**Hand-over after the visit to the garden-tool chain**

They want a robotic lawn mower that also trims the lawn's edge. Their buyers own lawns of up to 2,000 m², with trees and high walls that hide much of the sky. They are tired of buried wires and of finishing the border by hand.

What they need:
- The whole 2,000 m² mown once in two days of 10 hours, charging included.
- Grass height set without tools, from 35 mm or lower to 80 mm or higher.
- On one side at least, grass cut right up to a wall.
- Slopes of 45 %.
- No buried wire, and no mast in the garden.
- It parks in their present shelter: 760 mm long, 620 mm wide and 380 mm high inside, everything included.
- One person carries it: 20 kg at most.
- Their dock stays. It gives 37.8 V and 3 A through two sprung contacts that press on the machine's front corners, 239 mm above the ground and about 130 mm either side of its centre line.
- Their 32.4 V battery system. All drives together take 480 W at most at their ratings.
- It lives outdoors in full sun and gets hosed down: IP56.
- EN 50636-2-107 for robotic mowers. It must have a stop button, stop when lifted, and have its blades at rest within two seconds. It must also feel a touch at the front and stop without shoving.

Volume is 60,000 a year. Factory cost should land near 500 euros.

The maker moulds garden appliances. Its small machining cell can chuck a part only once. Final assembly is by hand with screwdrivers, so they beg for few kinds of screw.

**Design reasoning**

**What lawn, slope and shelter ask**

Two days give 20 hours for 2,000 m², charging included. At 45 % (24°), a 20 kg machine needs 196 N × 0.41 = 80 N of push. The shelter limits width, because the edge trimmer has to stick out past the wheels.

**Two cutting circles that overlap but never meet**

One disc as wide as the cut is the simplest. Its 329 mm circle takes 62 mm more length than two staggered ones, which need 267 mm. The mower would then be 747 mm long, leaving 13 mm in the shelter. Two discs side by side also fail: blades that overlap across the cut would collide.

So the discs stand 156 mm apart across and 94 mm along, or 182 mm between axes. Blade tips run at 86.5 mm radius, so the circles clear each other by 8 mm at the blades' corners yet overlap by 17 mm across the cut. Each disc carries three swinging blades and has its own 100 W motor at 3,000 rpm. Both motors stand on one aluminium plate, which also sheds their heat.

**Two driven wheels and two casters**

Driving all four wheels would help grip, but adds two gearmotors of 1.3 kg each, among the dearest bought parts. The cost aim rules that out. With 230 mm wheels, 80 N asks 80 × 0.115 / 2 = 4.6 N m of each wheel. The bought gearmotors give 6 N m, and 10 N m at peak. At 58 rpm they drive the mower at 0.70 m/s.

A 6001 bearing in a die-cast mount supports each 12 mm shaft beside the wheel. A sintered hexagon passes the torque to the plastic wheel.

Each caster is one bent 8 mm stainless rod: stem, leg and axle together. With a third of the weight on the casters, the leg sees 33 N × 37 mm / 50 mm³ = 24 MPa. The steel yields at about 205 MPa, but kerb knocks must still be worked out.

**Finding the way without wire or sky**

Satellite positioning fails under trees and beside walls. A lidar on the roof needs neither sky nor wire, and its dome ends at 336 mm, inside the shelter's 380 mm. A depth camera in the nose watches the ground close ahead.

**The strip along the wall**

Moving a steel-bladed disc outboard would bring bare steel to the body's edge. Nylon line can touch stone, so a line head sits in a pod on the left flank. The line ends 319 mm from the centre line and the guard at 305 mm, so the line reaches 14 mm past it. Pods on both sides would make 638 mm, too wide for the shelter.

The line has to drop from 60 to 30 mm above the ground. An arm pivoted 80 mm behind the spindle would tilt it by 22° on the way. Instead, motor, guard and head ride on a carriage that slides on two vertical rods and rests on a 36 mm crank. Even if all of the pod's estimated 1.2 kg hung there, the crank would need 0.42 N m; its worm gearmotor gives 0.8 N m. The worm holds without a brake, and the carriage can ride up over a bump.

A pawl flies out at speed and springs back, which feeds 11 to 24 mm of line at every start. A small knife trims the excess.

**A deck that rests on its nut**

Four 90 mm steel links guide the deck through 60 mm, from 90 down to 30 mm cutting height. A bar welded through the upper pair makes both sides rise together. The links carry the deck 7.5 mm fore and aft on the way, so the lift nut's neck runs in a slot.

A stepper turns a Tr8 x 2 screw. Its 5° lead angle lies just under the 6° or so at which greased brass slips, so its hold under vibration is to be tested. It lifts 100 N against about 26 N of deck. The deck only lies on the nut, so the ground can push it up.

**Keeping the hose out**

The boards live in one tub under one lid. A 3 mm silicone cord is squeezed by 0.7 mm under 22 screws, none more than about 110 mm from the next. Screws that pass through the sealed walls have O-rings, motor leads have grommets and a membrane vent evens the pressure.

**Stopping**

The stop button cuts the drives' supply through two switches in series, each with its own sensor and latch and no software. The casters drop 8 mm when the mower is lifted, and Hall sensors see it. Lifted by the tail it still stands on them, so the tail needs a lift sensor too. The drive wheels can't drop, so it must feel their load or the ground. Which of the two surely tells a lift from a bump or a slope has still to be worked out.

Near obstacles the mower slows to 0.3 m/s, where 20 kg carry 0.9 J. The bumper's two springs, about 2.7 N/mm each and preloaded to 11 N, take 0.9 J over 15 mm. Down a 45 % slope gravity adds 80 N × 15 mm = 1.2 J, which the wheels must brake away; the sum for that is still missing. The bumper also swivels, so a knock on either corner is felt.

Shorted motor windings alone would let the mower creep down a slope after a stop. So each drive gearmotor has a spring-applied brake of 0.1 N m on its motor's shaft. Through the 60:1 gears it holds 6 N m at the wheel, where the slope asks 4.6 N m. The stop button sets the brakes without software too. They also lock the wheels of a mower that is switched off, so it has to be carried.

**How the pieces are made**

At 60,000 a year moulds pay, and they suit the maker. Most pieces in the sun are ASA. Tub, deck and wheels are glass-filled polypropylene, and the trimmer's base, carriage and crank glass-filled nylon. Large walls are 3.5 mm and drafted. The motor plate, links and blades are blanked; pins and blade screws are headed. The charging strips are sawn from an extruded brass profile.

The motor mount is die-cast, then bored for bearing, seal and gearbox in one chucking, which is all the cell allows and keeps the three in line. One 4.2 x 13 screw serves fourteen kinds of joint. M4 x 8 serves blade motors, hubs and discs alike, with at least 4.5 mm of thread engaged.

**Leads, assembly and service**

The blade motors' leads hang in loops that pay out as the deck sinks. Lift, computing board, panel, key switch, lidar and camera have unlike plugs, so their leads can't be swapped.

The tub takes gearmotors, then the lower band with the trimmer but for its line head, then casters, lift, deck and boards. The lid arrives with lidar, camera, keys and roof panel fitted. Battery, shell, bumper, wheels, discs and line head follow.

The battery comes out below, behind four screws, and blades change from below. The boards are slower to reach: the bumper's three screws, six for the shell, then the lid's 22.

**Against the brief**

- Lawn in two days: to be tested. The mower covers 0.70 × 0.329 = 0.23 m²/s. Blades, wheels and electronics at full rating draw about 12 A, so 3.0 Ah lasts 15 minutes and 200 m². Ten such runs with an hour's charge each take 12.5 hours, before overlap, turns and the slow end of each charge.
- Grass height: met, 30 to 90 mm.
- Edge: to be tested. Fresh line reaches the wall on the left if the mower steers to within 14 mm of it and the guard's lip, named below, folds back. Wear beyond 14 mm leaves a strip until the next start, and the 24 mm between line and blades need a second pass.
- Slope: to be tested. The gearmotors' 6 N m leave 24 N for drag in the grass, which must be measured. So must grip, as the tyres need a friction coefficient near 0.7, and more with the nose downhill.
- No wire or mast: met by layout; navigation to be tested.
- Shelter: met, about 685 x 550 x 336 mm with the line out. That leaves 70 mm of width for the lip.
- Mass: to be tested; the specification says 18.0 kg, without the rear lift sensor and the lip.
- Dock contacts: to be tested. The strips stand ahead of the casters, so they sink by 1.18 times the casters' wear. Strips up to 240 mm would leave the contacts 1 mm, which 0.85 mm of wear uses up. These lie at 236 to 241 mm and leave 2 mm, so the casters must be changed at 1.5 mm of wear. Tyres worn down by all 9.5 mm of tread lift the strips by 1.7 mm, and there are 3 mm for that.
- Power: to be tested. At an assumed 80 % efficiency the drives take 14.7 A × 32.4 V = 476 W. Each wheel brake takes 6 W to release, but at half the voltage 1.5 W keeps it open, so the sum is 476 + 3 = 479 W.
- Battery: open. The pack gives 32.4 V, but the chain has yet to say whether its own packs fit this bay and plug.
- IP56, the two-second stop and the bumper: to be tested.
- Full sun: not shown. Outer pieces of PP, PC, nylon and PC-ABS, such as the lid's visible rim, need UV-stable grades, and the heat in tub and battery must be worked out.
- Safety standard: missed, as the mower doesn't sense being lifted by its tail and a foot can touch the trimmer's line. The rest of it is to be tested.
- Few kinds of screw: missed. One size makes up 82 of the 194 screws, but there are seventeen kinds in all. M3 and 2.9 mm screws still come in three lengths each, and their seats must be reshaped before these can merge.
- Cost: not costed; the parts must be priced against the 500 euros before release. Two driven wheels, a single trimmer, moulded structure and shared screws serve it.

Weak spots: the spool has no hand release, and 3 m of line lasts roughly 170 starts. Whether their buyers will take both has to be asked. The guard has holes for a brush's tufts, but none are fitted, and bare line can cut a foot. Tufts there would stick out some 30 mm above the line and not screen it. Instead, a sprung lip must reach past the line and stop the trimmer when pressed, except along a mapped wall, and be tested with a foot probe and stones. Its hinge, spring and switch have still to be worked out.

You will not find the rear lift sensor, the lip or the reshaped screw seats in the model that follows. Sensor and lip hold up its release, and so do the seats unless the maker agrees to seventeen kinds of screw.

design.py (build123d, millimetres) builds the pieces and their assembly, and ends with product, the parts list, where each made piece names the folder of its shop programs. Its other words: bodies: what moves as one, the first standing still; joins: how the copies of a body hold; joints: a tree, each at 0 in the pose drawn; stops: copies that meet at the end of a range; loops: pins that close a linkage; couples: gears, screws, belts and cables; followers: pushed along until they touch; rolls: how it runs on the floor; springs: their two ends; cables: drawn only; order: each copy with the way it comes from, and how far; show: about six seconds of the product at work; along: threaded on before the wire is fixed; limbs: a latch, tab or flap that bends as part of its piece; yearly: how many are made in a year; spec: the ratings, loads, sizes and flows of such a product; drives: what moves each axis; tools: tool points with their payload; unit: two parts of one bought reducer or screw. Part 1 of 4:

FILE: design.py
"""Robotic lawn mower with two blade discs and an edge trimmer. The nose points to -y, the trimmer is on +x."""
import math
from functools import cache

from build123d import *


SIDES = (-1, 1)
CUT, KEEP = Mode.SUBTRACT, Mode.INTERSECT
FRONT, FLANK = Plane.XZ, Plane.YZ  # their heights run along -y and +x
WALL, PLATE, THIN, RIB = 3.5, 3, 2.5, 1.8  # large mouldings, small ones, trim, ribs
CORNER_R, ROOT_R, SHUT_OFF = 1.8, 0.9, 3  # inside corners where walls meet and at ribs; degrees that an edge leans where the mould's halves shut on each other
GATE_ROOM = 0.7  # depth of a pocket over the scar of a gate
BOSS, PILOT, CLEAR = 8.4, 3.3, 4.5  # for 4.2 mm thread-forming screws; a pilot hole narrows from its mouth
SEALED_CLEAR = 4.2  # bears the O-ring of a self-sealing M4 screw
SMALL_BOSS, SMALL_PILOT, SMALL_CLEAR = 6.4, 2.3, 3.4  # for 2.9 mm screws
TINY_BOSS, TINY_PILOT, TINY_CLEAR = 5, 1.7, 2.5  # for 2.2 mm screws
GROMMET_HOLE, LEAD_HOLE, LEAD_D = 12, 20, 4.5  # the larger hole passes a motor's or the camera's plug
MAGNET_D, MAGNET_H, PCB = 6, 3, 1.6


def mirrored(*spots):
    """The spots on +x, each followed by its twin on -x."""
    return [(side * x, *rest) for x, *rest in spots for side in (1, -1)]


def both(*half):
    """A symmetric outline from its corners on +x, listed anticlockwise."""
    return [*half, *[(-x, y, r) for x, y, r in reversed(half) if x]]


def rect(x0, x1, y0, y1, r=0):
    return [(x0, y0, r), (x1, y0, r), (x1, y1, r), (x0, y1, r)]


def around(x, y, w, h, r=0):
    return rect(x - w / 2, x + w / 2, y - h / 2, y + h / 2, r)


def polar(r, count, start=0, x=0, y=0):
    turns = [math.radians(start + 360 * k / count) for k in range(count)]
    return [(x + r * math.cos(t), y + r * math.sin(t)) for t in turns]


# Skin. A flank row is one line up the body: its (x, y) at each of the levels.
FLANK_LEVELS = (130, 160, 190, 220, 250, 280)
FLANK_ROWS = [
    [(0, -334), (0, -311), (0, -287), (0, -261), (0, -228), (0, -176)],
    [(80, -332), (76, -308), (72, -284), (66, -257), (60, -224), (45, -172)],
    [(160, -320), (145, -299), (129, -278), (118, -249), (105, -215), (78, -160)],
    [(213, -273), (194, -259), (173, -240), (156, -214), (138, -188), (102, -135)],
    [(231, -200), (216, -196), (198, -184), (177, -166), (154, -145), (115, -100)],
    [(231, -70), (220, -70), (207, -69), (188, -66), (162, -62), (123, -40)],
    [(226, 40), (216, 40), (203, 40), (185, 40), (161, 40), (122, 45)],
    [(212, 150), (203, 150), (192, 150), (176, 150), (153, 150), (117, 150)],
    [(168, 258), (165, 258), (161, 258), (153, 257), (136, 256), (103, 251)],
    [(130, 324), (129, 323), (127, 322), (123, 320), (115, 316), (92, 304)],
    [(72, 345), (72, 344), (72, 343), (71, 342), (67, 340), (54, 331)],
    [(0, 345), (0, 344), (0, 343), (0, 342), (0, 340), (0, 332)],
]
# Roof rows: y, height in the middle, half width of the flat strip, height at ROOF_GAUGE from the middle
ROOF_ROWS = [(-345, 240, 104, 234), (-245, 255, 100, 246), (-145, 268, 94, 254), (-45, 280, 87, 261), (55, 289, 79, 265), (155, 291, 69, 263), (255, 282, 57, 252), (355, 256, 46, 228)]
ROOF_GAUGE, ROOF_CROWN = 150, 0.8
FENDER_X, FENDER_LEAN, HEM_Z = 222, 1.5, 134
SHELL_PLAN = both((0, -323, 1500), (218.5, -317, 120), (FENDER_X, 40, 0), (FENDER_X, 360, 0))
FENDER_LINE = [(-150, 120), (-100, 165), (-40, 198), (40, 225), (120, 240), (178, 243)]  # y, z; round the wheel from there
ARCH_R, FENDER_R = 119, 128
HEM_LINE = [(-360, 144), (-290, 144), (-200, HEM_Z)]
TAIL_LINE = [(300, 166), (360, 200)]
PANEL_PLAN = both((0, -278, 1500), (108, -276, 14), (146, -238, 10), (146, -150, 500), (96, 314, 62), (0, 318, 900))
STRIPE = 4.4  # the dark joint between top panel and shell, filled by the lid's rim
NOSE_PLAN = both((0, -284, 900), (104, -280, 150), (128, -274, 20), (152, -249, 50), (159, -216, 5), (149.6, -203, 4), (149, -192, 0))
# Shallow fields in the shell: round the front panel, along the stripe, and on the back of each fender
RELIEF, BROW_PLAN, FENDER_FIELD = 1, both((0, -298, 1500), (108, -293, 60), (146, -274, 50), (172, -218, 14), (150, -180, 0)), [(166, 228, 22), (240, 228, 0), (240, 330, 0), (150, 330, 0)]

# Roof fittings
HATCH_PLAN = both((59, -190, 5), (54, -91, 8))
HATCH_Y, HATCH_Z, HATCH_PIN, HATCH_X, HATCH_CHEEK, HATCH_OPEN = -175, 257.6, 5, 61, 55, 100  # hinge
HATCH_RESTS, HATCH_REST_Z = mirrored((40, -100)), 264
STOP_Y, STOP_W, STOP_L, STOP_TOP, STOP_FLANGE_Z, STOP_TRAVEL = -46, 95, 42, 288, 265.5, 5
STOP_SPRINGS, STOP_MAGNETS, STOP_MAGNET = mirrored((30, STOP_Y)), mirrored((13, STOP_Y)), (8, 5)
SAFETY_KEY = (0, -132)  # under the hatch
KEY_PLAN, KEY_Z = both((46, -15, 9), (43, 63, 9)), 281
DISPLAY_Y, DISPLAY_W, DISPLAY_L, DISPLAY_HEADER = 12, 60, 26, 2
KEYS, KEY_D = [(x, 42) for x in (-21.5, 0, 21.5)], 14
RAIN_PINS, RAIN_Z = mirrored((8, 90)), 291
RAIN_PAD = around(0, RAIN_PINS[0][1], 27, 12, 5.9)
LIDAR_Y, LIDAR_Z, LIDAR_W, DOME_D, HEIGHT = 193, 272, 65, 60, 336
RING_D, RING_Z, RING_H = 83, 312.5, 3
# Cowl rows: y, half width, top, bottom
COWL_ROWS = [(100, 71, 315, 280), (150, 68, 315, 280), (200, 64, 315, 279), (245, 60, 312, 275), (280, 53, 298, 269), (298, 40, 283, 265), (305, 20, 273, 263)]
COWL_FRONT, COWL_SLOTS, COWL_PITCH = 109, 20, 6.3
PANEL_GATE = (58, 131, 291.5)  # a pad under the cowl at which the top panel is filled
COWL_SCREWS, COWL_SEAT_Z = mirrored((48, 153), (40, 250)), (285, 278)
PANEL_SCREWS = mirrored((120, -165, 243), (100, -10, 256), (82, 135, 262), (55, 280, 254))  # x, y, height of the seat

# Front panel
FACE_Y, FACE_BACK, WINDOW_Z, WINDOW_W, WINDOW_H = -272, -198, 220, 88, 50
FACE_TOP = both((112, FACE_Y, 6), (146, -238, 22), (148.3, FACE_BACK + 6, 0))
FACE_FOOT = both((126, FACE_Y, 6), (145.7, -244, 22), (148.3, FACE_BACK + 6, 0))
LENSES = [(-17.2, 12), (7.9, 7), (22.6, 3)]  # x, diameter
LENS_Z, LENS_SEAT, SOUND_X, SOUND_Z, SOUND_GRID = 224, 11.8, 72, 222.5, (3.2, 5, 10, 6)
STRIP_Z, STRIP_T, STRIP_TONGUE = 236, 5, (121, 131)
CAMERA_SCREWS, CAMERA_Y = mirrored((47, WINDOW_Z)), -258
FACE_SCREWS, FACE_SEAT_Z = mirrored((102, -236)), 200

# Lower band and bumper
BAND_Z, SKIRT_Z, SKIRT_FRONT, SKIRT_BACK = 110.4, 68, -156, 54
BAND_TOP = both((0, -317, 900), (139, -307, 10), (213.5, -224, 30), (214, 70, 0))
BAND_FOOT = both((0, -326, 900), (144, -320, 10), (215.5, -236, 30), (215.5, 70, 0))
BUMPER_TOP = both((0, -328, 900), (150, -322, 40), (221, -244, 40), (221, -100, 0))
BUMPER_PLAN = both((0, -337, 900), (166, -331, 50), (226.5, -264, 50), (227, -100, 0))
BUMPER_Z, BUMPER_KNEE, BUMPER_NOTCH_Z, BUMPER_FOOT, BUMPER_BACK, BUMPER_TRAVEL = 110, 95.5, 70.5, 55, -178, 15
BUMPER_RIBS, BUMPER_RIB_PITCH, COMB_PITCH, NOTCH_X = 62, 6, 24.3, 163
# The bumper slides and swivels on the middle peg; the outer ones stand in wide windows and square it at rest
BUMPER_GUIDES, GUIDE_D, GUIDE_Z, GUIDE_PLAY = [(0, -292), *mirrored((198, -194))], 10, BUMPER_Z - WALL - 0.3, (0.3, 4.3, 4.3)
BUMPER_SWIVEL = math.degrees(BUMPER_TRAVEL / 2 / BUMPER_GUIDES[1][0])
BUMPER_SPRINGS, BUMPER_SPRING_L, SPRING_D, BUMPER_WIRE, STOP_WIRE = mirrored((22, -305)), 45, 9, 1.2, 0.8  # x, front end
BUMP_MAGNETS = mirrored((60, -226))

# Running gear
WHEEL_X, WHEEL_Y, WHEEL_R, TYRE_W, RIM_R, LUGS, LUG_H = 197, 178, 115, 42, 98, 24, 9.5
AXLE_D, AXLE_FLATS, HEX_AF, HEX_L, WEB_Z, TYRE_STRETCH = 12, 10, 22, 16, 6, 0.6
TYRE_TEETH, TOOTH_W, TOOTH_Z = range(18, 360, 36), 6, 11  # they take the drive from the rim to the tyre
CAP_SCREWS, CAP_SEAT = polar(38, 5, 90), 19
DRIVE_D, DRIVE_L, MOUNT_X, MOUNT_T, AXLE_BEARING_D = 52, 140, 167, 4, 28
MOUNT_BORE = AXLE_BEARING_D - 0.02  # N7, for a 6001 bearing and a 12 x 28 x 7 lip seal
DRIVE_BOLTS, MOUNT_SCREWS = polar(22, 4), polar(37, 4, 45)
CASTER_X, CASTER_Y, CASTER_R, CASTER_W, TRAIL, CASTER_DROP = 126, -226, 54, 45, 25, 8
ROD_D, ROD_BEND, ROD_LEG, ROD_KNEE, ROD_TOP, ROD_END = 8, 14, 37, 117, 177, 20
TOWER_Z, CASTER_BEARING_Z = (135, 163), 9
BUSH_D, BUSH_L, BUSH_GRIP, BUSH_DRAFT, ROD_PLAY = 11, 9, 0.08, 0.56, 0.3  # pressing a bush in takes 0.06 of the play
SPRING_PIN, STEM_WASHER = (2.5, 12), 1.6  # ISO 8752, ISO 7089

# Chassis
RIM_Z, FLANGE_Z, FLOOR_Z, BAY_Z, BAY_Y, TUB_DRAFT = 172, 167, 141, 78, (146, 296), 1.5
TUB_PLAN = both((157, -256, 30), (157, 226, 40), (80, 326, 30))
HOOD_PLAN, HOOD_Z, MOAT_X = rect(-129, 129, -101, 124, 14), 197, 143
SEAL_CORD, SEAL_GROOVE = 3, (4, 2.3)
LID_SCREWS = mirrored(*[(165.7, y) for y in (-186, -110, -45, 50, 130)], (165.3, 217), (134.5, 269.5), (98, 316.8), (32, 334.7))
NOSE_SCREWS = mirrored((34, -264.7), (95, -264.7))  # these go in from below
LID_STEPS = (186, 208, 240)  # nose, shoulders, dome
SHELL_SCREWS = mirrored((193, -150, RIM_Z), (203, -20, RIM_Z), (114.5, 304.5, 218))
BAND_SCREWS = mirrored((60, -245), (144, -170), (144, -70), (144, 30))
BATTERY, BATTERY_AT, BATTERY_PLAN = (146, 62, 46), (-9, 248), rect(-85, 85, 214, 282, 5)
DOOR_SCREWS, DOOR_GAP, DOOR_RIB = mirrored((96, 220), (96, 268)), 2, 7
DRIVE_BOARD, DRIVE_BOARD_AT = (230, 112), (0, 190, 160)
DRIVE_BOARD_HOLES = mirrored((108, -50), (60, 50), (36, -50))
BRAIN_BOARD, BRAIN_BOARD_AT = (170, 90), (0, -160, 152)
BRAIN_BOARD_HOLES = mirrored((79, -39), (79, 39))
SPREADER_HOLES, CHIP_H = mirrored((32, -16), (32, 16)), 2.5
SINK, SINK_HOLES, BRIDGE_H = (176, 36), mirrored((83, -12), (83, 12)), 3.7
PANEL_BOARD, PANEL_BOARD_AT = (74, 66), (0, 25, 266.4)
PANEL_BOARD_HOLES = mirrored((32.5, 28), (32.5, 4))
HALL_BOARD, HALL_REACH = (24, 13), 17  # from its screw to its sensor
HALL_HOLE, HALL_PEG, HALL_PEG_D, HALL_POST = (4 - HALL_BOARD[0] / 2, 0), (8.5, -4.2), 1.9, 2
SEAT_W, SEAT_T, SEAT_SCREWS, LIDAR_BOLTS = 96, 4, polar(54, 4, 45), polar(24, 4, 45)
O_CORD, O_GROOVE, LIDAR_SEAL, LIFT_SEAL, MOUNT_SEAL = 2, 1.6, 56, 24, 56  # O-rings, squeezed by a fifth

# Cutting deck, drawn at its highest
CUT_Z, CUT_RANGE, BLADE_R = 90, 60, 63
DISCS = [(-78, -47), (78, 47)]
DISC_R, DISC_LIP, DISC_SEAT, HUB_FLANGE, DECK_Z = 75, 6, 10, 4.5, CUT_Z + 25
SHIELD_R, SHIELD_Z = 94, CUT_Z - 6
GRILLE_EDGE, GRILLE_PITCH, GRILLE_SLOT = 42, 11, 6  # the guards under the outer blade tips, from the disc's axis
GRILLE_SCREWS = polar(SHIELD_R + 5.5, 8, -45)[:3]
BLADE, BLADE_EYE = (35, 18, 0.6), 11.5
HUB_SCREWS, CUTTER_BOLTS, DISC_GATE_R = polar(16, 3, 60), polar(21, 4, 45), 10
CUTTER_D, CUTTER_L, CUTTER_Z, CUTTER_PILOT, COLLAR_D = 54, 44, DECK_Z - WALL, 16, 12  # the motors' shafts step from the collar down to 8
SHEET_R, SHEET_T, NUT_WAY = 76, 2.5, 32  # the motor plate, and its hole for fitting the lift nut
SHEET_SCREWS = [(side * x, side * y) for x, y in ((78, 107), (136, 47), (20, -52)) for side in SIDES]
# The links trail: their deck ends lie behind their pivots on the tub, and LINK_RISE above them
LINK_L, LINK_W, LINK_T, LINK_X, LINK_PIN, LINK_RISE, BAR_AT, DECK_PIVOT_Y = 90, 18, 3, 114, 8, 24, 22, 4
BRACKET_HOLES, BRACKET_T, BRACKET_W, BRACKET_FOOT, BRACKET_NUTS, BRACKET_PEG = (34, 72), 2, 32, 22, mirrored((10, 14)), (0, 14)
PIVOT_D, PIVOT_L, PEG_D = 10, 4, 5  # the brackets' bushes, and the pegs that locate the brackets
LINK_TILT = math.asin(LINK_RISE / LINK_L)
TUB_PIVOT_Y = DECK_PIVOT_Y - LINK_L * math.cos(LINK_TILT)
NUT_Z, NUT_T, NUT_FLANGE, LIFT_BOLTS = 183, 3.5, (30, 16), polar(31 / math.sqrt(2), 4)
LIFT_TOWER, LIFT_SLOT, SLEEVE_PLAN, SLEEVE_Z = rect(-13, 13, -43, 24.5, 5), around(0, 0.5, 13, 21, 6), rect(-15, 15, -49.5, 30, 6), 122

# Trimmer, drawn raised
HEAD_X, HEAD_Y, HEAD_Z, HEAD_D, LINE_Z, LINE_R, LINE_D = 254, -77, (46, 75), 50, 60, 65, 1.6
POD_X, POD_FACE, POD_Z, CHEEK_TOP = 223, 284, 106, 187
CHEEK_GATE = (-42, CHEEK_TOP - 1.2)  # y, z
# Pod rows: x, front, back, top
POD_ROWS = [(POD_X, -146, 48, 211), (239, -145, 47, 210), (258, -138, 45, 208), (274, -128, 40, 204), (POD_FACE, -117, 33, 197)]
POD_FACET, POD_SEAM = Plane((260, -130, 168), z_dir=(0.58, -0.87, 0.5)), [(-129, 90, 0), (38, 90, 0), (38, 192, 62), (-129, 192, 62)]
BAND_X, BAND_PAD_X, POD_SEAT = 216, 210.8, 262  # faces that the pod's screws clamp
POD_SCREWS, POD_MOUNTS = [(-94, 172), (-26, 184)], [(y, z) for y in (-118, 28) for z in (88, 128)]  # y, z
LEAD_WAY_Y, LEAD_WAY_Z, POD_LANE = -75, 122, 231  # the window through pod base and band
STOW_Y, STOW_Z, STOW_FACE, TRIM_DROP, CRANK_R, CRANK_NOSE = 3, 127, 252, 30, 36, 4.5
STOW_SWING = 2 * math.degrees(math.asin(TRIM_DROP / 2 / CRANK_R))
STOW_BOLTS = [(STOW_Y + y, STOW_Z + z) for y in (-9, 9) for z in (-8, 25)]
STOW_SCREWS = [(-20, 116), (-20, 160), (26, 150)]
SLIDE_RODS, SLIDE_LUGS, SLIDE_LUG_T, SLIDE_FOOT = [(236, -112), (236, -50)], (111, 143), 5, 91
SPINDLE_Z, SPINDLE_D, SPINDLE_L, SPINDLE_PILOT, SPINDLE_BOLTS = 100, 36, 50, 15, polar(12.5, 4, 45)
CARRIAGE_X, GUARD_LIP, GUARD_FOOT, GUARD_FLARE = 228.5, 87, 68, 15
GUARD_PLAN = [(POD_X - 10, -147, 0), (297, -147, 52), (297, 49, 56), (POD_X - 10, 49, 0)]
GUARD_SCREWS, LUG_DEEP = [(246, -130), (246, 37)], 13.5
BRUSH_LATCH, LATCH_Y, LATCH_W = [(294.6, 105, 0), (297, 105, 0), (298.8, 111, 0), (304, 114.6, 0), (302.8, 116.6, 0), (296.6, 112.4, 0)], -4, 12


# Drafted solids
def outline(corners, grow=0.0, z=0.0):
    """A closed wire through anticlockwise corners (x, y, radius), moved outward by grow."""
    points, bends = [Vector(x, y, z) for x, y, _ in corners], []
    for k, (here, corner) in enumerate(zip(points, corners)):
        come, go = (here - points[k - 1]).normalized(), (points[(k + 1) % len(points)] - here).normalized()
        turn = math.atan2(come.cross(go).Z, come.dot(go))
        out = Vector(come.Y + go.Y, -come.X - go.X).normalized()
        here += out * (grow / math.cos(turn / 2))
        r = max(corner[2] + math.copysign(1, turn) * grow, 0.3) if corner[2] else 0
        reach = r * math.tan(abs(turn) / 2)
        bends.append((here - come * reach, here - out * math.copysign(r / math.cos(turn / 2) - r, turn), here + go * reach))
    edges = []
    for (a, b, c), following in zip(bends, bends[1:] + bends[:1]):
        edges += [Edge.make_three_point_arc(a, b, c)] if (a - c).length else []
        edges.append(Edge.make_line(c, following[0]))
    return Wire(edges)


def prism(corners, z0, z1, draft=1.0, grow=0.0, on=Plane.XY):
    """The outline at z0, drawn in by the draft on its way to z1."""
    less = abs(z1 - z0) * math.tan(math.radians(draft))
    return Solid.make_loft([on * outline(corners, grow, z0), on * outline(corners, grow - less, z1)], ruled=True)


def pegs(spots, d, z0, z1, draft=0.5, on=Plane.XY):
    """Round posts, or the pins that core holes: d across at z0, drawn in by the draft on their way to z1."""
    h, way = abs(z1 - z0), on.z_dir * math.copysign(1, z1 - z0)
    feet = [Plane(on.from_local_coords((x, y, z0)), x_dir=on.x_dir, z_dir=way) for x, y, *_ in spots]
    less = h * math.tan(math.radians(draft))
    return [Solid.make_cone(d / 2, d / 2 - less, h, foot) if draft else Solid.make_cylinder(d / 2, h, foot) for foot in feet]


def holes(spots, d, z0, z1, on=Plane.XY):
    return pegs(spots, d, z0, z1, 0, on)


def rib(a, b, z0, z1, t=RIB + 0.4, on=Plane.XY):
    """A drafted rib from a to b, t thick at its root z0."""
    side = Vector(b[1] - a[1], a[0] - b[0]).normalized() * (t / 2)
    return prism([(p[0] + s * side.X, p[1] + s * side.Y, 0) for p, s in ((a, 1), (b, 1), (b, -1), (a, -1))], z0, z1, 0.6, on=on)


def turned(corners):
    """A section of corners (r, z) or (r, z, radius), anticlockwise, revolved about z."""
    return Solid.revolve(FRONT * Face(outline([(*c, 0)[:3] for c in corners])), 360, Axis.Z)


def sharp_edges(part, inside=True):
    """The edges at which two faces meet in an inside corner, or in an outside one."""
    sides = {}
    for face in part.faces():
        for edge in face.edges():
            sides.setdefault(edge, []).append((face.normal_at(edge @ 0.5), edge % 0.5))
    turns = {edge: pair[0][0].cross(pair[1][0]).dot(pair[0][1]) for edge, pair in sides.items() if len(pair) == 2}
    return ShapeList(edge for edge, turn in turns.items() if (-turn if inside else turn) > 0.4)


def level(edges, *heights, axis=Axis.Z):
    """Those of the edges that lie flat at one of these heights."""
    return ShapeList(edge for edge in edges if any(all(abs((edge @ t).dot(axis.direction) - z) < 0.01 for t in (0, 0.5, 1)) for z in heights))


def bend_radii(inset):
    """The radii on the crests and in the hollows of a body, or of the room that lies one wall inside it."""
    return CORNER_R + WALL - inset, CORNER_R + inset


def shifted(spots, x, y, *_):
    return [(x + u, y + v) for u, v, *_ in spots]


def flatted(d, across, z0, z1, flats=1, on=Plane.XY, draft=0):
    """A shaft end, or its bore, with one or two flats."""
    low = -across / 2 if flats == 2 else -d
    return pegs([(0, 0)], d, z0, z1, draft, on)[0] & prism(rect(low, across / 2 if flats == 2 else across - d / 2, -d, d), z0, z1, draft, on=on)


# The skin, from which shell, top panel, hatch and front panel are cut
@cache
def flank(inset=0.0):
    """Nose, flanks and tail as one smooth body."""
    grid = [[Vector(*row[k], z) for row in FLANK_ROWS] for k, z in enumerate(FLANK_LEVELS)]
    grid = [half + [Vector(-p.X, p.Y, p.Z) for p in half[-2:0:-1]] for half in grid]
    rings, count = [], len(grid[0])
    for k, level in enumerate(grid):
        points = []
        for i, p in enumerate(level):
            along = (level[(i + 1) % count] - p).normalized() + (p - level[i - 1]).normalized()
            normal = along.cross(grid[min(k + 1, len(grid) - 1)][i] - grid[max(k - 1, 0)][i]).normalized()
            points.append(p - Vector(normal.X, normal.Y) * (inset / (1 - normal.Z**2)))
        half = points[: len(FLANK_ROWS)]
        steps = [0.0]
        for a, b in zip(grid[2], grid[2][1 : len(half)]):
            steps.append(steps[-1] + (b - a).length)
        right = Edge.make_spline(half, [Vector(1, 0, 0), Vector(-1, 0, 0)], parameters=steps, scale=False)
        rings.append(Wire([right, right.mirror(Plane.YZ)]))
    return Solid.make_loft(rings)


@cache
def roof(inset=0.0):
    """All that lies under the roof: a flat strip between two falling facets."""
    sections = []
    for y, top, strip, gauge in ROOF_ROWS:
        crease, edge = Vector(strip, y, top - ROOF_CROWN - inset), Vector(240, y, top - (top - gauge) * (240 - strip) / (ROOF_GAUGE - strip) - 9 - inset)
        right = [Edge.make_three_point_arc(crease, (ROOF_GAUGE, y, gauge - inset), edge), Edge.make_line(edge, (240, y, 100))]
        middle = Edge.make_three_point_arc((-strip, y, crease.Z), (0, y, top - inset), crease)
        sections.append(Wire([middle, *right, Edge.make_line((240, y, 100), (-240, y, 100)), *[e.mirror(Plane.YZ) for e in right[::-1]]]))
    return Solid.make_loft(sections)


def fender(inset):
    """The bulge over the wheel on +x; it climbs toward the body."""
    sections = []
    for x, rise in ((120, 8 - inset), (FENDER_X + 4, -inset)):
        back = [(WHEEL_Y + FENDER_R * math.sin(a), WHEEL_R + FENDER_R * math.cos(a)) for a in map(math.radians, (22, 44, 66, 88))]
        line = [Vector(x, y, z) for y, z in FENDER_LINE + back]
        ways = [(line[min(k + 1, len(line) - 1)] - line[max(k - 1, 0)]).normalized() for k in range(len(line))]
        line = [p + Vector(0, -w.Z, w.Y) * rise for p, w in zip(line, ways)]
        foot = [line[-1], Vector(x, line[-1].Y, 105), Vector(x, line[0].Y, 105), line[0]]
        sections.append(Wire([Edge.make_spline(line), *[Edge.make_line(a, b) for a, b in zip(foot, foot[1:])]]))
    return Solid.make_loft(sections, ruled=True)


@cache
def skin(inset=0.0):
    with BuildPart() as body:
        add(flank(inset))
        add(roof(inset), mode=KEEP)
        add([fender(inset), fender(inset).mirror(Plane.YZ)])
        add(prism(SHELL_PLAN, HEM_Z - 2, 300, FENDER_LEAN, 2 * math.tan(math.radians(FENDER_LEAN)) - inset), mode=KEEP)
    return body.part


@cache
def under_hem():
    """All that lies under the shell's lower edge and in its wheel arches."""
    front, back = (WHEEL_Y + s * math.sqrt(ARCH_R**2 - (z - WHEEL_R) ** 2) for s, z in ((-1, HEM_Z), (1, TAIL_LINE[0][1])))
    with BuildPart() as room:
        with BuildSketch(FLANK):
            with BuildLine():
                FilletPolyline((-420, HEM_LINE[0][1]), *HEM_LINE[1:], (front, HEM_Z), radius=300)
                ThreePointArc((front, HEM_Z), (WHEEL_Y, WHEEL_R + ARCH_R), (back, TAIL_LINE[0][1]))
                Polyline((back, TAIL_LINE[0][1]), *TAIL_LINE, (420, TAIL_LINE[1][1]), (420, 0), (-420, 0), (-420, HEM_LINE[0][1]))
            make_face()
        extrude(amount=320, both=True)
    return room.part


def shell_opening():
    return prism(PANEL_PLAN, 180, 300, -0.6, STRIPE - 0.9) + prism(NOSE_PLAN, 180, 300, -0.6)


def shell_reliefs():
    with BuildPart() as fields:
        add([prism(BROW_PLAN, 165, 245, -3), prism(PANEL_PLAN, 230, 300, -1, STRIPE + 2.5)])
        add([field.mirror(Plane.YZ) if side < 0 else field for field in [prism(FENDER_FIELD, 150, 260, -3) - flank(-1)] for side in SIDES])
        add(skin(RELIEF), mode=CUT)
    return fields.part


@cache
def make_shell():
    with BuildPart() as room:
        add(skin(WALL))
        corners = [edge for edge in sharp_edges(room.part, inside=False) if edge.center().Z > FENDER_LINE[1][1]]
        fillet([edge for edge in corners if abs(edge.center().X) > FENDER_X - 10 or edge.center().Y > PANEL_PLAN[5][1]], CORNER_R)  # inside the fenders and the tail
        add([boss for x, y, z in SHELL_SCREWS for boss in pegs([(x, y)], BOSS, z, z + 60, -0.6)], mode=CUT)  # bosses for the screws from below
    with BuildPart() as bores:
        for x, y, z in SHELL_SCREWS:
            add(pegs([(x, y)], PILOT, z, z + 60))
        add(skin(WALL - 0.4), mode=KEEP)
    with BuildPart() as shell:
        add(skin())
        add(under_hem(), mode=CUT)
        add(shell_opening(), mode=CUT)
        add(shell_reliefs(), mode=CUT)
        add(room.part, mode=CUT)
        add(bores.part, mode=CUT)
    return shell.part


def key_recess(grow=0.0):
    return prism(both((54, -60, 14), (48, 68, 14)), KEY_Z - grow, 296, -42, grow * 0.4)


def finger_dish(grow=0.0):
    """The hollow behind the hatch from which a finger lifts it."""
    return prism(both((53.4, -102.4, 4.4), (51.4, -79.6, 7.4)), 268.5 - grow, 290, -8, grow)


@cache
def make_top_panel():
    hole = around(0, STOP_Y, STOP_W + 1.6, STOP_L + 1.6, 7.8)
    collar_z = STOP_FLANGE_Z + THIN
    cowl_seats = [(spot, COWL_SEAT_Z[k // 2]) for k, spot in enumerate(COWL_SCREWS)]
    with BuildPart() as outside:
        add(roof())
        add(prism(PANEL_PLAN, 236, 300, 1, 0.5), mode=KEEP)
        add(key_recess(), mode=CUT)
    with BuildPart() as room:
        add(roof(WALL))
        add(key_recess(WALL), mode=CUT)
        add(prism(hole, collar_z, 295, -1, 1.8), mode=CUT)  # collar that guides the stop button
        add(finger_dish(THIN), mode=CUT)
        bosses = [boss for x, y, z in PANEL_SCREWS for boss in pegs([(x, y)], BOSS, z, 295, -0.6)] + [boss for spot, z in cowl_seats for boss in pegs([spot], 13, z - THIN, 295, -1)]
        add(bosses + pegs(RAIN_PINS, 7.5, RAIN_Z - 8, 295, -1), mode=CUT)
        add(prism(rect(-61, 61, -192, -90.5, 2), 240, 280, 0))  # the finger dish stops at the hatch
        add(roof(WALL), mode=KEEP)
    with BuildPart() as bores:
        for x, y, z in PANEL_SCREWS:
            add(pegs([(x, y)], PILOT, z, 295))
        add(roof(WALL - 0.4), mode=KEEP)
    with BuildPart() as panel:
        add(outside.part)
        add(room.part, mode=CUT)
        add([prism(RAIN_PAD, RAIN_Z - 2.5, RAIN_Z, 3), *pegs([PANEL_GATE], 7, PANEL_GATE[2] - 2.5, PANEL_GATE[2], 3)])
        add(bores.part, mode=CUT)
        add(finger_dish(), mode=CUT)
        add([prism(HATCH_PLAN, 250, 285, -1, 0.8), prism(hole, collar_z - 1, 295, -0.6), prism(KEY_PLAN, 270, 290, -1, 0.5)], mode=CUT)
        add(prism(both((52, COWL_FRONT + 6, 4), (52, 143, 4), (38.5, 143, 2), (38.5, LIDAR_Y + 38.5, 8)), 270, 300, -1), mode=CUT)  # open under the cowl's slots and round the lidar
        add(holes(RAIN_PINS, 2.95, 275, 300) + [well for spot, z in cowl_seats for well in pegs([spot], BOSS + 0.6, z, 300, -1) + holes([spot], CLEAR, z - 5, z)], mode=CUT)
        add([prism(around(0, RAIN_PINS[0][1] + y, 8, 0.7), RAIN_Z - 0.5, RAIN_Z + 1, -3) for y in (-2.4, -0.8, 0.8, 2.4)], mode=CUT)  # grooves that hold a drop between the pins
        add(prism(RAIN_PAD, RAIN_Z - 1.3, RAIN_Z + 2, -3, 0.7) - prism(RAIN_PAD, RAIN_Z - 1.3, RAIN_Z + 2, 3, -0.2), mode=CUT)
    return panel.part


@cache
def make_hatch():
    with BuildPart() as room:
        add(roof(THIN))
        add([prism(around(side * (HATCH_CHEEK + 5), HATCH_Y, 10, 8), HATCH_Z, 270, -SHUT_OFF) for side in SIDES], mode=CUT)
        add(pegs(HATCH_RESTS, 3.4, HATCH_REST_Z, 280, -1), mode=CUT)
    with BuildPart() as hatch:
        add(prism(HATCH_PLAN, 245, 285, 1, 0.3))
        add(roof(), mode=KEEP)
        add(room.part, mode=CUT)
        for side in SIDES:  # stub axles that lie in the lid's cradles
            add(holes([(HATCH_Y, HATCH_Z)], HATCH_PIN, side * (HATCH_CHEEK + 0.5), side * (HATCH_X + 2), FLANK))
    return hatch.part


def cowl_scoop(grow=0.0):
    """All that lies over the cowl's scooped front."""
    slope = [(60, 270, 0), (COWL_FRONT - 0.3, 270, 0), (COWL_FRONT, 293, 0), (COWL_FRONT + 22, 297, 24), (COWL_FRONT + 38, 322, 0), (60, 322, 0)]
    return prism(slope, -90, 90, 0, grow, FLANK)


@cache
def cowl_body(inset=0.0):
    sections = []
    for k, (y, half, top, foot) in enumerate(COWL_ROWS):
        steep = 1 + 0.6 * (k > 3)
        half, top, y = half - inset * steep, top - inset * steep, y - inset * 0.8 * (k > 4)
        arch = [(half, foot), (half * 0.96, foot + (top - foot) * 0.42), (half * 0.82, foot + (top - foot) * 0.78), (half * 0.5, top - 1), (0, top)]
        arch = [Vector(x, y, z) for x, z in arch + [(-x, z) for x, z in arch[-2::-1]]]
        sections.append(Wire([Edge.make_spline(arch, parameters=[0, 1, 2, 3.2, 5, 6.8, 8, 9, 10]), Edge.make_line(arch[-1], arch[0])]))
    with BuildPart() as body:
        add(Solid.make_loft(sections))
        add(cowl_scoop(inset), mode=CUT)
        add(prism(both((68, COWL_FRONT - 0.3, 8), (82, 165, 0), (82, 330, 0)), 260, 330, 0.6, 0.3 - inset), mode=KEEP)
    return body.part


@cache
def make_cowl():
    places = [(k - (COWL_SLOTS - 1) / 2) * COWL_PITCH for k in range(COWL_SLOTS)]
    slots = [prism(rect(x - 1.4, x + 1.4, COWL_FRONT + 9, COWL_FRONT + max(30 - 5 * (x / 50) ** 4, 23), 1.3), 285, 320, -0.6) for x in places]
    centre, seats = [(0, LIDAR_Y)], [(spot, COWL_SEAT_Z[k // 2]) for k, spot in enumerate(COWL_SCREWS)]
    with BuildPart() as room:
        add(cowl_body(THIN))
        add(pegs(centre, RING_D + 3, RING_Z - THIN, 320, -1), mode=CUT)
    with BuildPart() as posts:
        for spot, z in seats:
            add(pegs([spot], BOSS, z, 320, -0.6))
            add(pegs([spot], PILOT, z, 320), mode=CUT)
        add(cowl_body(THIN / 2), mode=KEEP)
    with BuildPart() as cowl:
        add(cowl_body())
        add(pegs(centre, RING_D + 3, RING_Z - THIN, RING_Z + 1, 3))
        add(room.part, mode=CUT)
        add(roof(-0.2), mode=CUT)
        add(posts.part)
        add([*pegs(centre, RING_D + 0.2, RING_Z, 320, -1), *holes(centre, DOME_D + 5, 300, 320)], mode=CUT)
        add(slots[2:-2] + [slot & cowl_scoop(0.7) for slot in slots[:2] + slots[-2:]], mode=CUT)  # the outer ones are blind
    return cowl.part


def face_body(inset=0.0):
    """The front panel's block and the ledge that runs on under the shell's edge."""
    nose = prism(rect(-200, 200, 182, 250.5), -FACE_BACK - 3, 310, 0, on=FRONT)
    block = Solid.make_loft([outline(FACE_FOOT, -inset, 180), outline(FACE_TOP, -inset, 252)], ruled=True)
    return (block & nose) + (flank(WALL + 0.4 + inset) & nose)


def face_outline():
    """The front panel as seen from ahead, with its draft."""
    return prism(both((140, 187, 0), (168, 204, 0), (168, 222, 0), (152, 241.8, 0), (100, 247.6, 0)), -FACE_BACK, 300, 0.8, on=FRONT)


WINDOW_SEAT = around(0, WINDOW_Z, WINDOW_W + 0.4, WINDOW_H + 0.4, 1)


@cache
def make_front_panel():
    face, window = -FACE_Y, WINDOW_SEAT
    with BuildPart() as panel:
        add(face_body())
        add(face_outline(), mode=KEEP)
        fillet([edge for edge in sharp_edges(panel.part) if edge.length > 10], ROOT_R)  # where the ledge leaves the block
        add(face_body(THIN) - prism(window, face + 12, face - THIN - 2, 1, 2.6, FRONT), mode=CUT)
        add(pegs(CAMERA_SCREWS, SMALL_BOSS + 0.3, face - 1, -CAMERA_Y, on=FRONT) + [prism(around(x, FACE_SEAT_Z + 1.5, 16, 3.6), face - 1, -y - 7, 0.5, on=FRONT) for x, y in FACE_SCREWS])
        fillet(level(sharp_edges(panel.part), THIN - face, axis=Axis.Y), ROOT_R)
        add([prism(around(side * 104, STRIP_Z + STRIP_T / 2, 19, STRIP_T + 1.5), face - 1, face + 3, 3, on=FRONT) for side in SIDES])  # fins that lead the dock's contacts onto the strips
        slots = [prism(rect(x - CLEAR / 2, x + CLEAR / 2, y - 2.5, y + 14, 2), 195, 210, 0) for x, y in FACE_SCREWS]
        slots += [prism(around(side * sum(STRIP_TONGUE) / 2, STRIP_Z + STRIP_T / 2, 10.2, STRIP_T + 0.1), 240, face + 5, 0, on=FRONT) for side in SIDES]
        seat = [prism(window, face - 2, face + 16, -1, on=FRONT), prism(around(0, LENS_Z - 2, 76, 38, 4), face - 8, face, -1, on=FRONT)]
        add(slots + seat + pegs(CAMERA_SCREWS, SMALL_PILOT, -CAMERA_Y, face - THIN - 0.5, on=FRONT), mode=CUT)
        seams = [prism(around(side * (WINDOW_W / 2 + 3), WINDOW_Z, 0.8, 80), face - 0.4, face + 1, -5, on=FRONT) for side in SIDES]  # beside the window
        sound = [(side * SOUND_X + p.position.X, SOUND_Z + p.position.Y) for side in SIDES for p in GridLocations(*SOUND_GRID).local_locations]
        add(seams + holes(sound, 1.6, face - THIN, face, FRONT), mode=CUT)
    return panel.part


def bezels(z0, z1, grow=0.0, draft=0):
    """The rims round the camera's lenses."""
    (x, _), *small = LENSES
    return [prism(around(x - 1.5, LENS_Z - WINDOW_Z, 27, 17, 6), z0, z1, draft, grow)] + [p for x, d in small for p in pegs([(x, LENS_Z - WINDOW_Z)], d + 3 + 2 * grow, z0, z1, draft)]


def make_window():
    """Black, but clear to the depth sensor's infrared; the lenses stand in it."""
    with BuildPart() as window:
        with BuildSketch():
            RectangleRounded(WINDOW_W, WINDOW_H, 1)
        extrude(amount=2, taper=1)
        add(bezels(0, 2, 0.15, -1), mode=CUT)
        field = around(0, LENS_Z - WINDOW_Z, 76, 37, 4)
        add(prism(field, 1.7, 2, -5) - prism(field, 1.7, 2, 5, -0.7), mode=CUT)
    return window.part


STRIP_PLAN = [(115, -274.5, 1), (130, -268, 12), (149, -245, 6), (149, -236, 1), (146.5, -236, 0), (141, -245.5, 0), (STRIP_TONGUE[1], -256, 0),
              (STRIP_TONGUE[1], -232, 1.5), (STRIP_TONGUE[0], -232, 1.5), (STRIP_TONGUE[0], -266.5, 0), (115, -272, 0)]


def make_charging_strip():
    with BuildPart() as strip:
        add(Face(outline(STRIP_PLAN)))
        extrude(amount=STRIP_T)
    return strip.part


ARCH_SECTION = [(101, 0), (103, 0), (105.5, 5.2, 1), (118, 5.6, 1), (121, 0), (FENDER_R, 0), (FENDER_R - 0.3, 1.2), (119, 8.6, 3), (104, 7.8, 2)]


def make_arch_trim():
    """A ridged band round the top of a wheel; z = 0 lies on the fender."""
    with BuildPart() as trim:
        add(turned(ARCH_SECTION))
        add(prism(both((0, 0, 0), (150, 52, 0), (150, 150, 0)), 0, 10, 2), mode=KEEP)
    return trim.part


def band_body(inset=0.0):
    top = FLOOR_Z - inset
    with BuildPart() as body:
        add(Solid.make_loft([outline(BAND_FOOT, -inset, BAND_Z), outline(BAND_TOP, -inset * 0.8, top)], ruled=True))
        add(prism(BAND_FOOT, BAND_Z, SKIRT_Z - inset, -0.6, -inset))
    return body.part


def band_cutaway():
    """What the band leaves free for bumper and wheels."""
    return [prism([(-400, 40, 0), (SKIRT_FRONT + 3, 40, 0), (SKIRT_FRONT, BAND_Z, 0), (-400, BAND_Z, 0)], -300, 300, 0, on=FLANK),
            prism([(SKIRT_BACK - 6, 40, 0), (120, 40, 0), (120, 160, 0), (SKIRT_BACK, 160, 0)], -300, 300, 0, on=FLANK)]


def lead_way(x0, x1):
    """The window that passes the trimmer's leads with their plugs and grommets."""
    return prism(around(LEAD_WAY_Y, LEAD_WAY_Z, 24, 22, 6), x0, x1, -1, on=FLANK)


@cache
def make_lower_band():
    under = FLOOR_Z - WALL
    inside = both((100, -237, 4), (108, -243, 4), (141, -243, 8), (141, -212, 4), (137, -206, 4), (137, 90, 0))
    with BuildPart() as band:
        add(band_body())
        add(band_body(WALL), mode=CUT)
        add([*band_cutaway(), prism(inside, under - 1, FLOOR_Z + 1, -1)], mode=CUT)
        add(pegs(BUMPER_GUIDES, GUIDE_D, BUMPER_Z + 0.3, GUIDE_Z, 1) + pegs(BUMPER_GUIDES, GUIDE_D + 2, BUMPER_Z + 0.3, under + 1, -0.5))
        ribs = [rib((x, y - 24), (x, y + 22), under + 1, BUMPER_Z + 1.5, 2.6) for x, y in BUMPER_GUIDES]  # gussets take the bumper's knock
        ribs += [rib((x - 14, y), (x + 14, y), under + 1, BUMPER_Z + 1.5) for x, y in BUMPER_GUIDES[1:]]
        for x, y in BUMPER_SPRINGS:  # a blade keeps each spring in its trough, a tab backs it
            ribs += [rib((x, y + BUMPER_TRAVEL + 2), (x, y + BUMPER_SPRING_L + 1), under + 1, BUMPER_Z + SPRING_D + 0.5),
                     prism(rect(x - 3.3, x + 3.3, y + BUMPER_SPRING_L + 0.08, y + BUMPER_SPRING_L + 2.4), BUMPER_Z + 1, under + 1, -0.5),
                     rib((x, y + BUMPER_SPRING_L + 1), (x, y + BUMPER_SPRING_L + 14), under + 1, BUMPER_Z + 1.5)]
        add(ribs + [rib((side * 165, y), (side * 213, y), under + 1, 124) for side in SIDES for y in (-134, -90, 10, 44)])
        add([prism(rect(BAND_PAD_X, BAND_X - 2.6, y - 5, y + 5), under, z - 6, 0.5) for y, z in POD_MOUNTS[::2]] + pegs(POD_MOUNTS, 10, BAND_X, BAND_X - 2.5, -3, FLANK))
        add(pegs(BUMPER_GUIDES, PILOT, GUIDE_Z, BUMPER_Z + 8) + pegs(BUMPER_GUIDES, 5.6, BUMPER_Z + 8, FLOOR_Z + 1, -0.5), mode=CUT)
        ways = holes(BAND_SCREWS, CLEAR, under - 1, FLOOR_Z) + holes(SHELL_SCREWS[:4] + NOSE_SCREWS, 13, under - 1, FLOOR_Z)
        add(ways + holes(POD_MOUNTS, CLEAR, 208, 220, FLANK) + [lead_way(208, 220)], mode=CUT)
    return band.part


def bumper_body(inset=0.0):
    with BuildPart() as body:
        add(Solid.make_loft([outline(BUMPER_PLAN, -inset, BUMPER_KNEE - inset * 0.3), outline(BUMPER_TOP, -inset * 0.4, BUMPER_Z - inset)], ruled=True))
        add(prism(BUMPER_PLAN, BUMPER_KNEE - inset * 0.3, BUMPER_FOOT - inset, -3.5, -inset))
    return body.part


def bumper_notches():
    """The gaps between the wide fingers in front of the casters, and the raised middle."""
    edges = [4 * COMB_PITCH - 2, 4 * COMB_PITCH + 2, 5 * COMB_PITCH - 3, 5 * COMB_PITCH + 3, 6 * COMB_PITCH - 2.5, 6 * COMB_PITCH + 2.5, NOTCH_X]
    spans = [(-edges[0], edges[0])] + [span for a, b in zip(edges[1::2], edges[2::2]) for span in ((a, b), (-b, -a))]
    return [prism(rect(a, b, -380, -300), BUMPER_FOOT - 10, BUMPER_NOTCH_Z, SHUT_OFF, 1) for a, b in spans]


def bumper_ribs():
    """Ribs up the bumper's face and over its chamfer; the outer ones end lower."""
    lean = (BUMPER_KNEE - BUMPER_FOOT) * math.tan(math.radians(3.5))
    rims = [outline(BUMPER_PLAN, lean, BUMPER_FOOT), outline(BUMPER_PLAN, 0, BUMPER_KNEE), outline(BUMPER_TOP, 0, BUMPER_Z)]
    ribs = []
    for k in range(BUMPER_RIBS // 2):
        x = (k + 0.5) * BUMPER_RIB_PITCH
        knee = rims[1].closest_points(Face.make_rect(200, 200, Plane((x, -350, BUMPER_KNEE), z_dir=(1, 0, 0))))[0]
        foot, top = (rim.closest_points(knee)[0] for rim in rims[::2])
        out = Vector(foot.X - knee.X, foot.Y - knee.Y).normalized()
        top = knee + (top - knee) * (0.92 - max(x - 150, 0) ** 2 / 1400)
        sections = [Plane(at, x_dir=(-out.Y, out.X, 0), z_dir=(0, 0, 1)) * outline(both((w, -high, 0), (w + 1.2, 0.7, 0))) for at, w, high in ((foot, 1.3, 1.5), (knee, 1, 1.5), (top, 0.9, 0.3))]
        ribs.append(Solid.make_loft(sections, ruled=True))
    return ribs + [one.mirror(Plane.YZ) for one in ribs]


def bumper_end():
    return prism([(BUMPER_BACK - (BUMPER_Z - 31) * math.tan(math.radians(SHUT_OFF)), 30, 0), (0, 30, 0), (0, 160, 0), (BUMPER_BACK, 160, 0), (BUMPER_BACK, BUMPER_Z - 1, 0)], -300, 300, 0, on=FLANK)


@cache
def make_bumper():
    shelf = BUMPER_Z - WALL
    free = [(68, -140, 0), (68, -240, 4), (40, -262, 20), (75, -312, 20), (150, -309, 30), (209, -242, 30), (209, -226, 4), (182, -222, 4), (182, -140, 0)][::-1]
    with BuildPart() as comb:
        add([rib((k * COMB_PITCH, -345), (k * COMB_PITCH, -320), shelf + 1, BUMPER_FOOT, 2.6) for k in range(-3, 4)])
        add(bumper_body(0.8), mode=KEEP)
        add(prism(BUMPER_PLAN, BUMPER_Z, BUMPER_FOOT, 0.8), mode=KEEP)
    with BuildPart() as room:
        add(bumper_body(WALL))
        fillet(level(room.edges(), shelf, BUMPER_KNEE - WALL * 0.3), CORNER_R)
    with BuildPart() as bumper:
        add([bumper_body(), *bumper_ribs()])
        add([room.part, bumper_end()], mode=CUT)
        openings = [prism(plan, shelf - 1, BUMPER_Z + 1, -1) for plan in (free[::-1], [(-x, y, r) for x, y, r in free], rect(-75, 75, -217, -140))]
        add(bumper_notches() + openings, mode=CUT)
        troughs = [prism(rect(x - 7, x + 7, y - 2.2, y + BUMPER_SPRING_L), BUMPER_Z, BUMPER_Z + SPRING_D)
                   - prism(rect(x - SPRING_D / 2 - 0.3, x + SPRING_D / 2 + 0.3, y, y + BUMPER_SPRING_L + 2), BUMPER_Z, BUMPER_Z + SPRING_D + 1, -0.5) for x, y in BUMPER_SPRINGS]
        add([*comb.part.solids(), *troughs, *pegs(BUMP_MAGNETS, 10.5, BUMPER_Z, FLOOR_Z - 2, 1)])
        fillet([edge for edge in level(sharp_edges(bumper.part), BUMPER_Z) if edge.length > 2 * SPRING_D], ROOT_R)  # the springs' seats stay flat
        r = GUIDE_D / 2  # the ends of the slot and of the windows are the stops
        slots = [prism(rect(x - r - play, x + r + play, y - r - BUMPER_TRAVEL, y + r, r - 0.1), shelf - 1, BUMPER_Z + 1, 0) for (x, y), play in zip(BUMPER_GUIDES, GUIDE_PLAY)]
        add(holes(BUMP_MAGNETS, MAGNET_D + 0.1, FLOOR_Z - 2 - MAGNET_H, FLOOR_Z) + pegs(BUMP_MAGNETS, 5.8, shelf - 1, FLOOR_Z - 7, 1) + slots, mode=CUT)
    return bumper.part


def below_pod(z):
    """All that lies under the lower edge of the pod, with the draft for a pull along x."""
    return prism(rect(-200, 100, z - 60, z + 0.7), POD_X - 1, POD_X + 80, 0.5, on=FLANK)


def pod_heel():
    """By its base, where its walls run along the pull, the pod's lower edge leans up by half a millimetre"""
    return prism(rect(-200, 100, POD_Z - 60, POD_Z + 1.2), POD_X - 1, POD_X + 100, SHUT_OFF, on=FLANK)


def cheek_heel():
    """All that lies under the cheek's lower edge, which leans where the mould shuts on it."""
    return prism(rect(-200, 100, POD_Z - 60, POD_Z + 1.1), POD_FACE - 1, POD_FACE + 60, SHUT_OFF, on=FLANK)


def pod_section(x, front, back, top, inset=0.0, foot=80):
    front, back, top = front + inset, back - inset, top - inset
    r = (top - 96) * 0.5
    return FLANK * outline([(front - 2, foot, 0), (back + 2, foot, 0), (back, top, r + 2), (front, top, r)], 0, x)


@cache
def pod_body(inset=0.0):
    rows = [pod_section(x - inset * (1 if k == 0 else (k / 4) ** 2), *rest, inset * (1 - 0.02 * k)) for k, (x, *rest) in enumerate(POD_ROWS)]
    return Solid.make_loft(rows).split(POD_FACET.offset(-inset), Keep.BOTTOM)


def cheek(inset=0.0, foot=POD_Z - 12):
    """The white cheek on the pod's side; it swells toward the guard."""
    rows = [(POD_FACE - inset, -106, 22, CHEEK_TOP), (POD_FACE + 5 - inset / 2, -100, 16, 180), (POD_FACE + 9.5 - inset * 0.8, -88, 4, 156), (POD_FACE + 12 - inset, -68, -16, 126)]
    sections = [FLANK * outline([(front + inset, foot, 0), (back - inset, foot, 0), (back - inset, top - inset, (back - front) * 0.42), (front + inset, top - inset, (back - front) * 0.42)], 0, x) for x, front, back, top in rows]
    return Solid.make_loft(sections)

@cache
def make_pod():
    end = POD_FACE - THIN
    with BuildPart() as pod:
        add(pod_body())
        add(pod_body(THIN), mode=CUT)
        add(pegs(POD_SCREWS, BOSS + 0.4, end + 1, POD_SEAT, on=FLANK))
        add(pegs(POD_SCREWS, PILOT, POD_SEAT, end, on=FLANK), mode=CUT)
        add([below_pod(POD_Z), pod_heel()], mode=CUT)
        add(pegs([(CHEEK_GATE[0], CHEEK_GATE[1] - 1)], 4, POD_FACE - GATE_ROOM, POD_FACE, -SHUT_OFF, FLANK), mode=CUT)  # room for the scar of the cheek's gate
        add(prism(POD_SEAM, 255, 290, -0.6, on=FLANK) - prism(POD_SEAM, 255, 290, 0.6, -0.8, FLANK) - pod_body(0.6), mode=CUT)
    return pod.part


def make_pod_cheek():
    with BuildPart() as part:
        add(cheek())
        add(cheek(2.2, POD_Z - 10), mode=CUT)
        add(cheek_heel(), mode=CUT)
    return part.part


GUARD_CORNER = (GUARD_PLAN[1][0] - GUARD_PLAN[1][2], GUARD_PLAN[1][1] + GUARD_PLAN[1][2])


def tuft_holes():
    """Three rows of holes for the brush's tufts, round the guard's front corner and along its side; those that point ahead, and those that point sideways."""
    (x, y), ahead, beside = GUARD_CORNER, [], []
    for row, z in enumerate((91.5, 96, 100.5)):
        reach = GUARD_PLAN[1][2] + (POD_Z - z) * math.tan(math.radians(GUARD_FLARE))
        turns = [math.radians(-84 + 5.4 * (k + row % 2 / 2)) for k in range(16)]
        spots = [(x + reach * math.cos(a), y + reach * math.sin(a), a) for a in turns] + [(x + reach, y + 5 * (k + 1 + row % 2 / 2), 0) for k in range(14)]
        for u, v, a in spots:
            if a < math.radians(-50):
                ahead += holes([(u, z)], 2.5, 2 - v, -6 - v, FRONT)
            elif a > math.radians(-41):
                beside += holes([(v, z)], 2.5, u + 2, u - 6, FLANK)
    return ahead, beside


def flared(z0, z1, grow=0.0):
    """The guard's sloping wall between two heights."""
    return prism(GUARD_PLAN, z0, z1, GUARD_FLARE, (POD_Z - z0) * math.tan(math.radians(GUARD_FLARE)) + grow)


def guard_room(grow=0.0):
    return flared(GUARD_LIP - 1, POD_Z - THIN + grow, grow - THIN - 0.1)


def guard_back():
    """All that lies between the guard and the mower."""
    return prism(rect(150, POD_X + PLATE + 0.8, -200, 100), POD_Z, GUARD_FOOT - 8, -SHUT_OFF - 2)


@cache
def make_guard():
    swell, (x, y) = (POD_Z - GUARD_LIP) * math.tan(math.radians(GUARD_FLARE)), GUARD_CORNER
    frame = flared(GUARD_LIP, POD_Z - 3, 2) + prism(GUARD_PLAN, POD_Z - 3, POD_Z, 1, 2.4)
    with BuildPart() as guard:
        add(flared(GUARD_LIP, POD_Z))
        add((frame & prism(rect(x - 4, 320, -170, y + 80), GUARD_LIP, POD_Z, 8)) - prism(rect(x + 1.5, 320, -170, y + 75), GUARD_LIP, POD_Z - 3, 0))  # frame round the tufts
        add(prism(GUARD_PLAN, GUARD_LIP, GUARD_LIP - 2, 1, swell + 3))
        add(prism(GUARD_PLAN, GUARD_LIP - 2, GUARD_FOOT, 1, swell + 1))
        add(guard_room() + prism(GUARD_PLAN, GUARD_LIP - 1, GUARD_FOOT - 1, -0.6, swell - 1.9), mode=CUT)
        add([guard_back(), *holes(GUARD_SCREWS, CLEAR, POD_Z, POD_Z - THIN)], mode=CUT)
        way = [(POD_X - 5, -141, 0), (CARRIAGE_FACE, -141, 0), (CARRIAGE_FACE, -122, 0), (278, -122, 4), (278, -8, 4), (CARRIAGE_FACE, -8, 0), (CARRIAGE_FACE, 43, 0), (POD_X - 5, 43, 0)]
        add(prism(way, POD_Z - THIN - 0.5, POD_Z + 1, -1), mode=CUT)  # way for the carriage
        add(sum(tuft_holes(), []), mode=CUT)
        add(prism(BRUSH_LATCH, -LATCH_Y - LATCH_W, -LATCH_Y + LATCH_W, 0, on=FRONT) & prism(around(300, LATCH_Y, 30, LATCH_W), POD_Z - 2, POD_Z + 14, 2))
    return guard.part


def make_stop_button():
    """z = 0 is the underside of its flange."""
    h, cap = STOP_TOP - STOP_FLANGE_Z, around(0, 0, STOP_W + 0.6, STOP_L + 0.6, 7.3)
    magnets, springs = shifted(STOP_MAGNETS, 0, -STOP_Y), shifted(STOP_SPRINGS, 0, -STOP_Y)
    with BuildPart() as button:
        add(prism(cap, 0, h))
        fillet(button.faces().sort_by(Axis.Z)[-1].edges(), 2.5)
        add(prism(cap, 0, THIN, 1, 3))
        add(prism(cap, 0, h - THIN, 1, -THIN + 0.3), mode=CUT)
        fillet(level(button.edges(), h - THIN), THIN / 2)
        add(pegs(magnets, STOP_MAGNET[0] + 4.4, h - THIN, 0.5, 1))
        add(pegs(springs, SPRING_D + 4.2, h - THIN, h - 9, 1))
        fillet(level(sharp_edges(button.part), h - THIN), THIN / 4)
        add(pegs(springs, SPRING_D + 0.8, h - 9, h - THIN, 1), mode=CUT)
        add(pegs(magnets, STOP_MAGNET[0] + 0.05, 0.5 + STOP_MAGNET[1], 0, -0.7) + pegs(magnets, STOP_MAGNET[0] - 0.8, 0, h - THIN, 1), mode=CUT)
    return button.part


def make_key_panel():
    """Smoked: the display shows through its window."""
    with BuildPart() as panel:
        add(prism(KEY_PLAN, 0, KEY_Z - CONSOLE_Z, 2))
        add(prism(around(0, DISPLAY_Y, DISPLAY_W, DISPLAY_L, 1), KEY_Z - CONSOLE_Z - 0.4, 3, -3), mode=CUT)
        add(holes(KEYS, KEY_D + 0.6, 0, 3), mode=CUT)
    return panel.part


RING_SECTION = [(DOME_D / 2 + 1.5, 0), (RING_D / 2, 0), (RING_D / 2, RING_H - 1), (RING_D / 2 - 1, RING_H), (DOME_D / 2 + 2, RING_H), (DOME_D / 2 + 1.5, RING_H - 0.5)]


def make_lidar_ring():
    with BuildPart() as ring:
        with BuildSketch(FRONT):
            Polygon(*RING_SECTION, align=None)
        revolve(axis=Axis.Z)
    return ring.part


RAIN_SECTION = [(0, -12), (1.2, -12), (1.5, -11.4), (1.5, 0), (3.2, 0), (3.2, 1), (2.7, 2.2), (1.6, 3), (0, 3.3)]


def make_rain_pin():
    with BuildPart() as pin:
        with BuildSketch(FRONT):
            with BuildLine():
                Polyline(*RAIN_SECTION[:6])
                Spline(*RAIN_SECTION[5:], tangents=((0, 1), (-1, 0)))
                Line(RAIN_SECTION[-1], RAIN_SECTION[0])
            make_face()
        revolve(axis=Axis.Z)
    return pin.part


# Drive wheels: z is the axle, pointing outward, with z = 0 in the middle of the tread
def hexagon(across, radius=0):
    return [(x, y, radius) for x, y in polar(across / math.sqrt(3), 6)]


RIM_SECTION = [(RIM_R - 3.4, WEB_Z), (RIM_R - 3.1, -19), (RIM_R - 0.4, -19), (RIM_R, WEB_Z + WALL), (RIM_R - 0.2, 19), (RIM_R - 3.1, 19), (RIM_R - 3.3, WEB_Z + WALL),
               (3.3, WEB_Z + WALL), (3.3, WEB_Z), (19.4, WEB_Z), (19.7, -19), (21.9, -19), (22.2, WEB_Z)]


@cache
def make_wheel():
    with BuildPart() as wheel:
        add(turned(RIM_SECTION))  # its inner skirt overlaps the motor mount against wound grass
        fillet([edge for edge in sharp_edges(wheel.part) if edge.radius > RIM_R / 2], CORNER_R)
        add(prism(hexagon(HEX_AF), WEB_Z, WEB_Z - HEX_L, 0.6, WALL))
        add([rib(a, b, WEB_Z, WEB_Z - 18) for a, b in zip(polar(21, 10), polar(RIM_R - 2, 10))])
        add([rib(a, b, WEB_Z, WEB_Z - 14) for a, b in zip(polar(13.5, 6), polar(21, 6))])
        add(pegs(CAP_SCREWS, BOSS + 0.2, WEB_Z + WALL, CAP_SEAT))
        fillet([edge for edge in sharp_edges(wheel.part) if math.hypot(edge.center().X, edge.center().Y) > RIM_SECTION[-1][0] - 1], ROOT_R)
        add(prism(hexagon(HEX_AF - 0.08, CORNER_R), WEB_Z, WEB_Z - HEX_L, -0.5), mode=CUT)
        add(pegs(CAP_SCREWS, PILOT, CAP_SEAT, WEB_Z), mode=CUT)
        add([Rot(0, 0, turn) * prism(around(RIM_R, 0, 12, TOOTH_W), TOOTH_Z, TYRE_W / 2, -1) for turn in TYRE_TEETH], mode=CUT)
    return wheel.part


def lug(z0, z1):
    """A tread block on +x between two heights along the axle."""
    base, edge = WHEEL_R - LUG_H - 1.5, abs(z0 + z1) > TYRE_W / 2
    tip = WHEEL_R - 0.1 - edge
    lean = [0.3 if abs(z) == TYRE_W / 2 else 1.3 for z in (z0, z1)]
    foot = FLANK * outline(rect(-9.5, 9.5, z0 + 0.1, z1 - 0.1, 1.5), 0, base - 0.5)
    return Solid.make_loft([foot, FLANK * outline(rect(-4, 4, z0 + lean[0], z1 - lean[1], 1), 0, tip)], ruled=True)
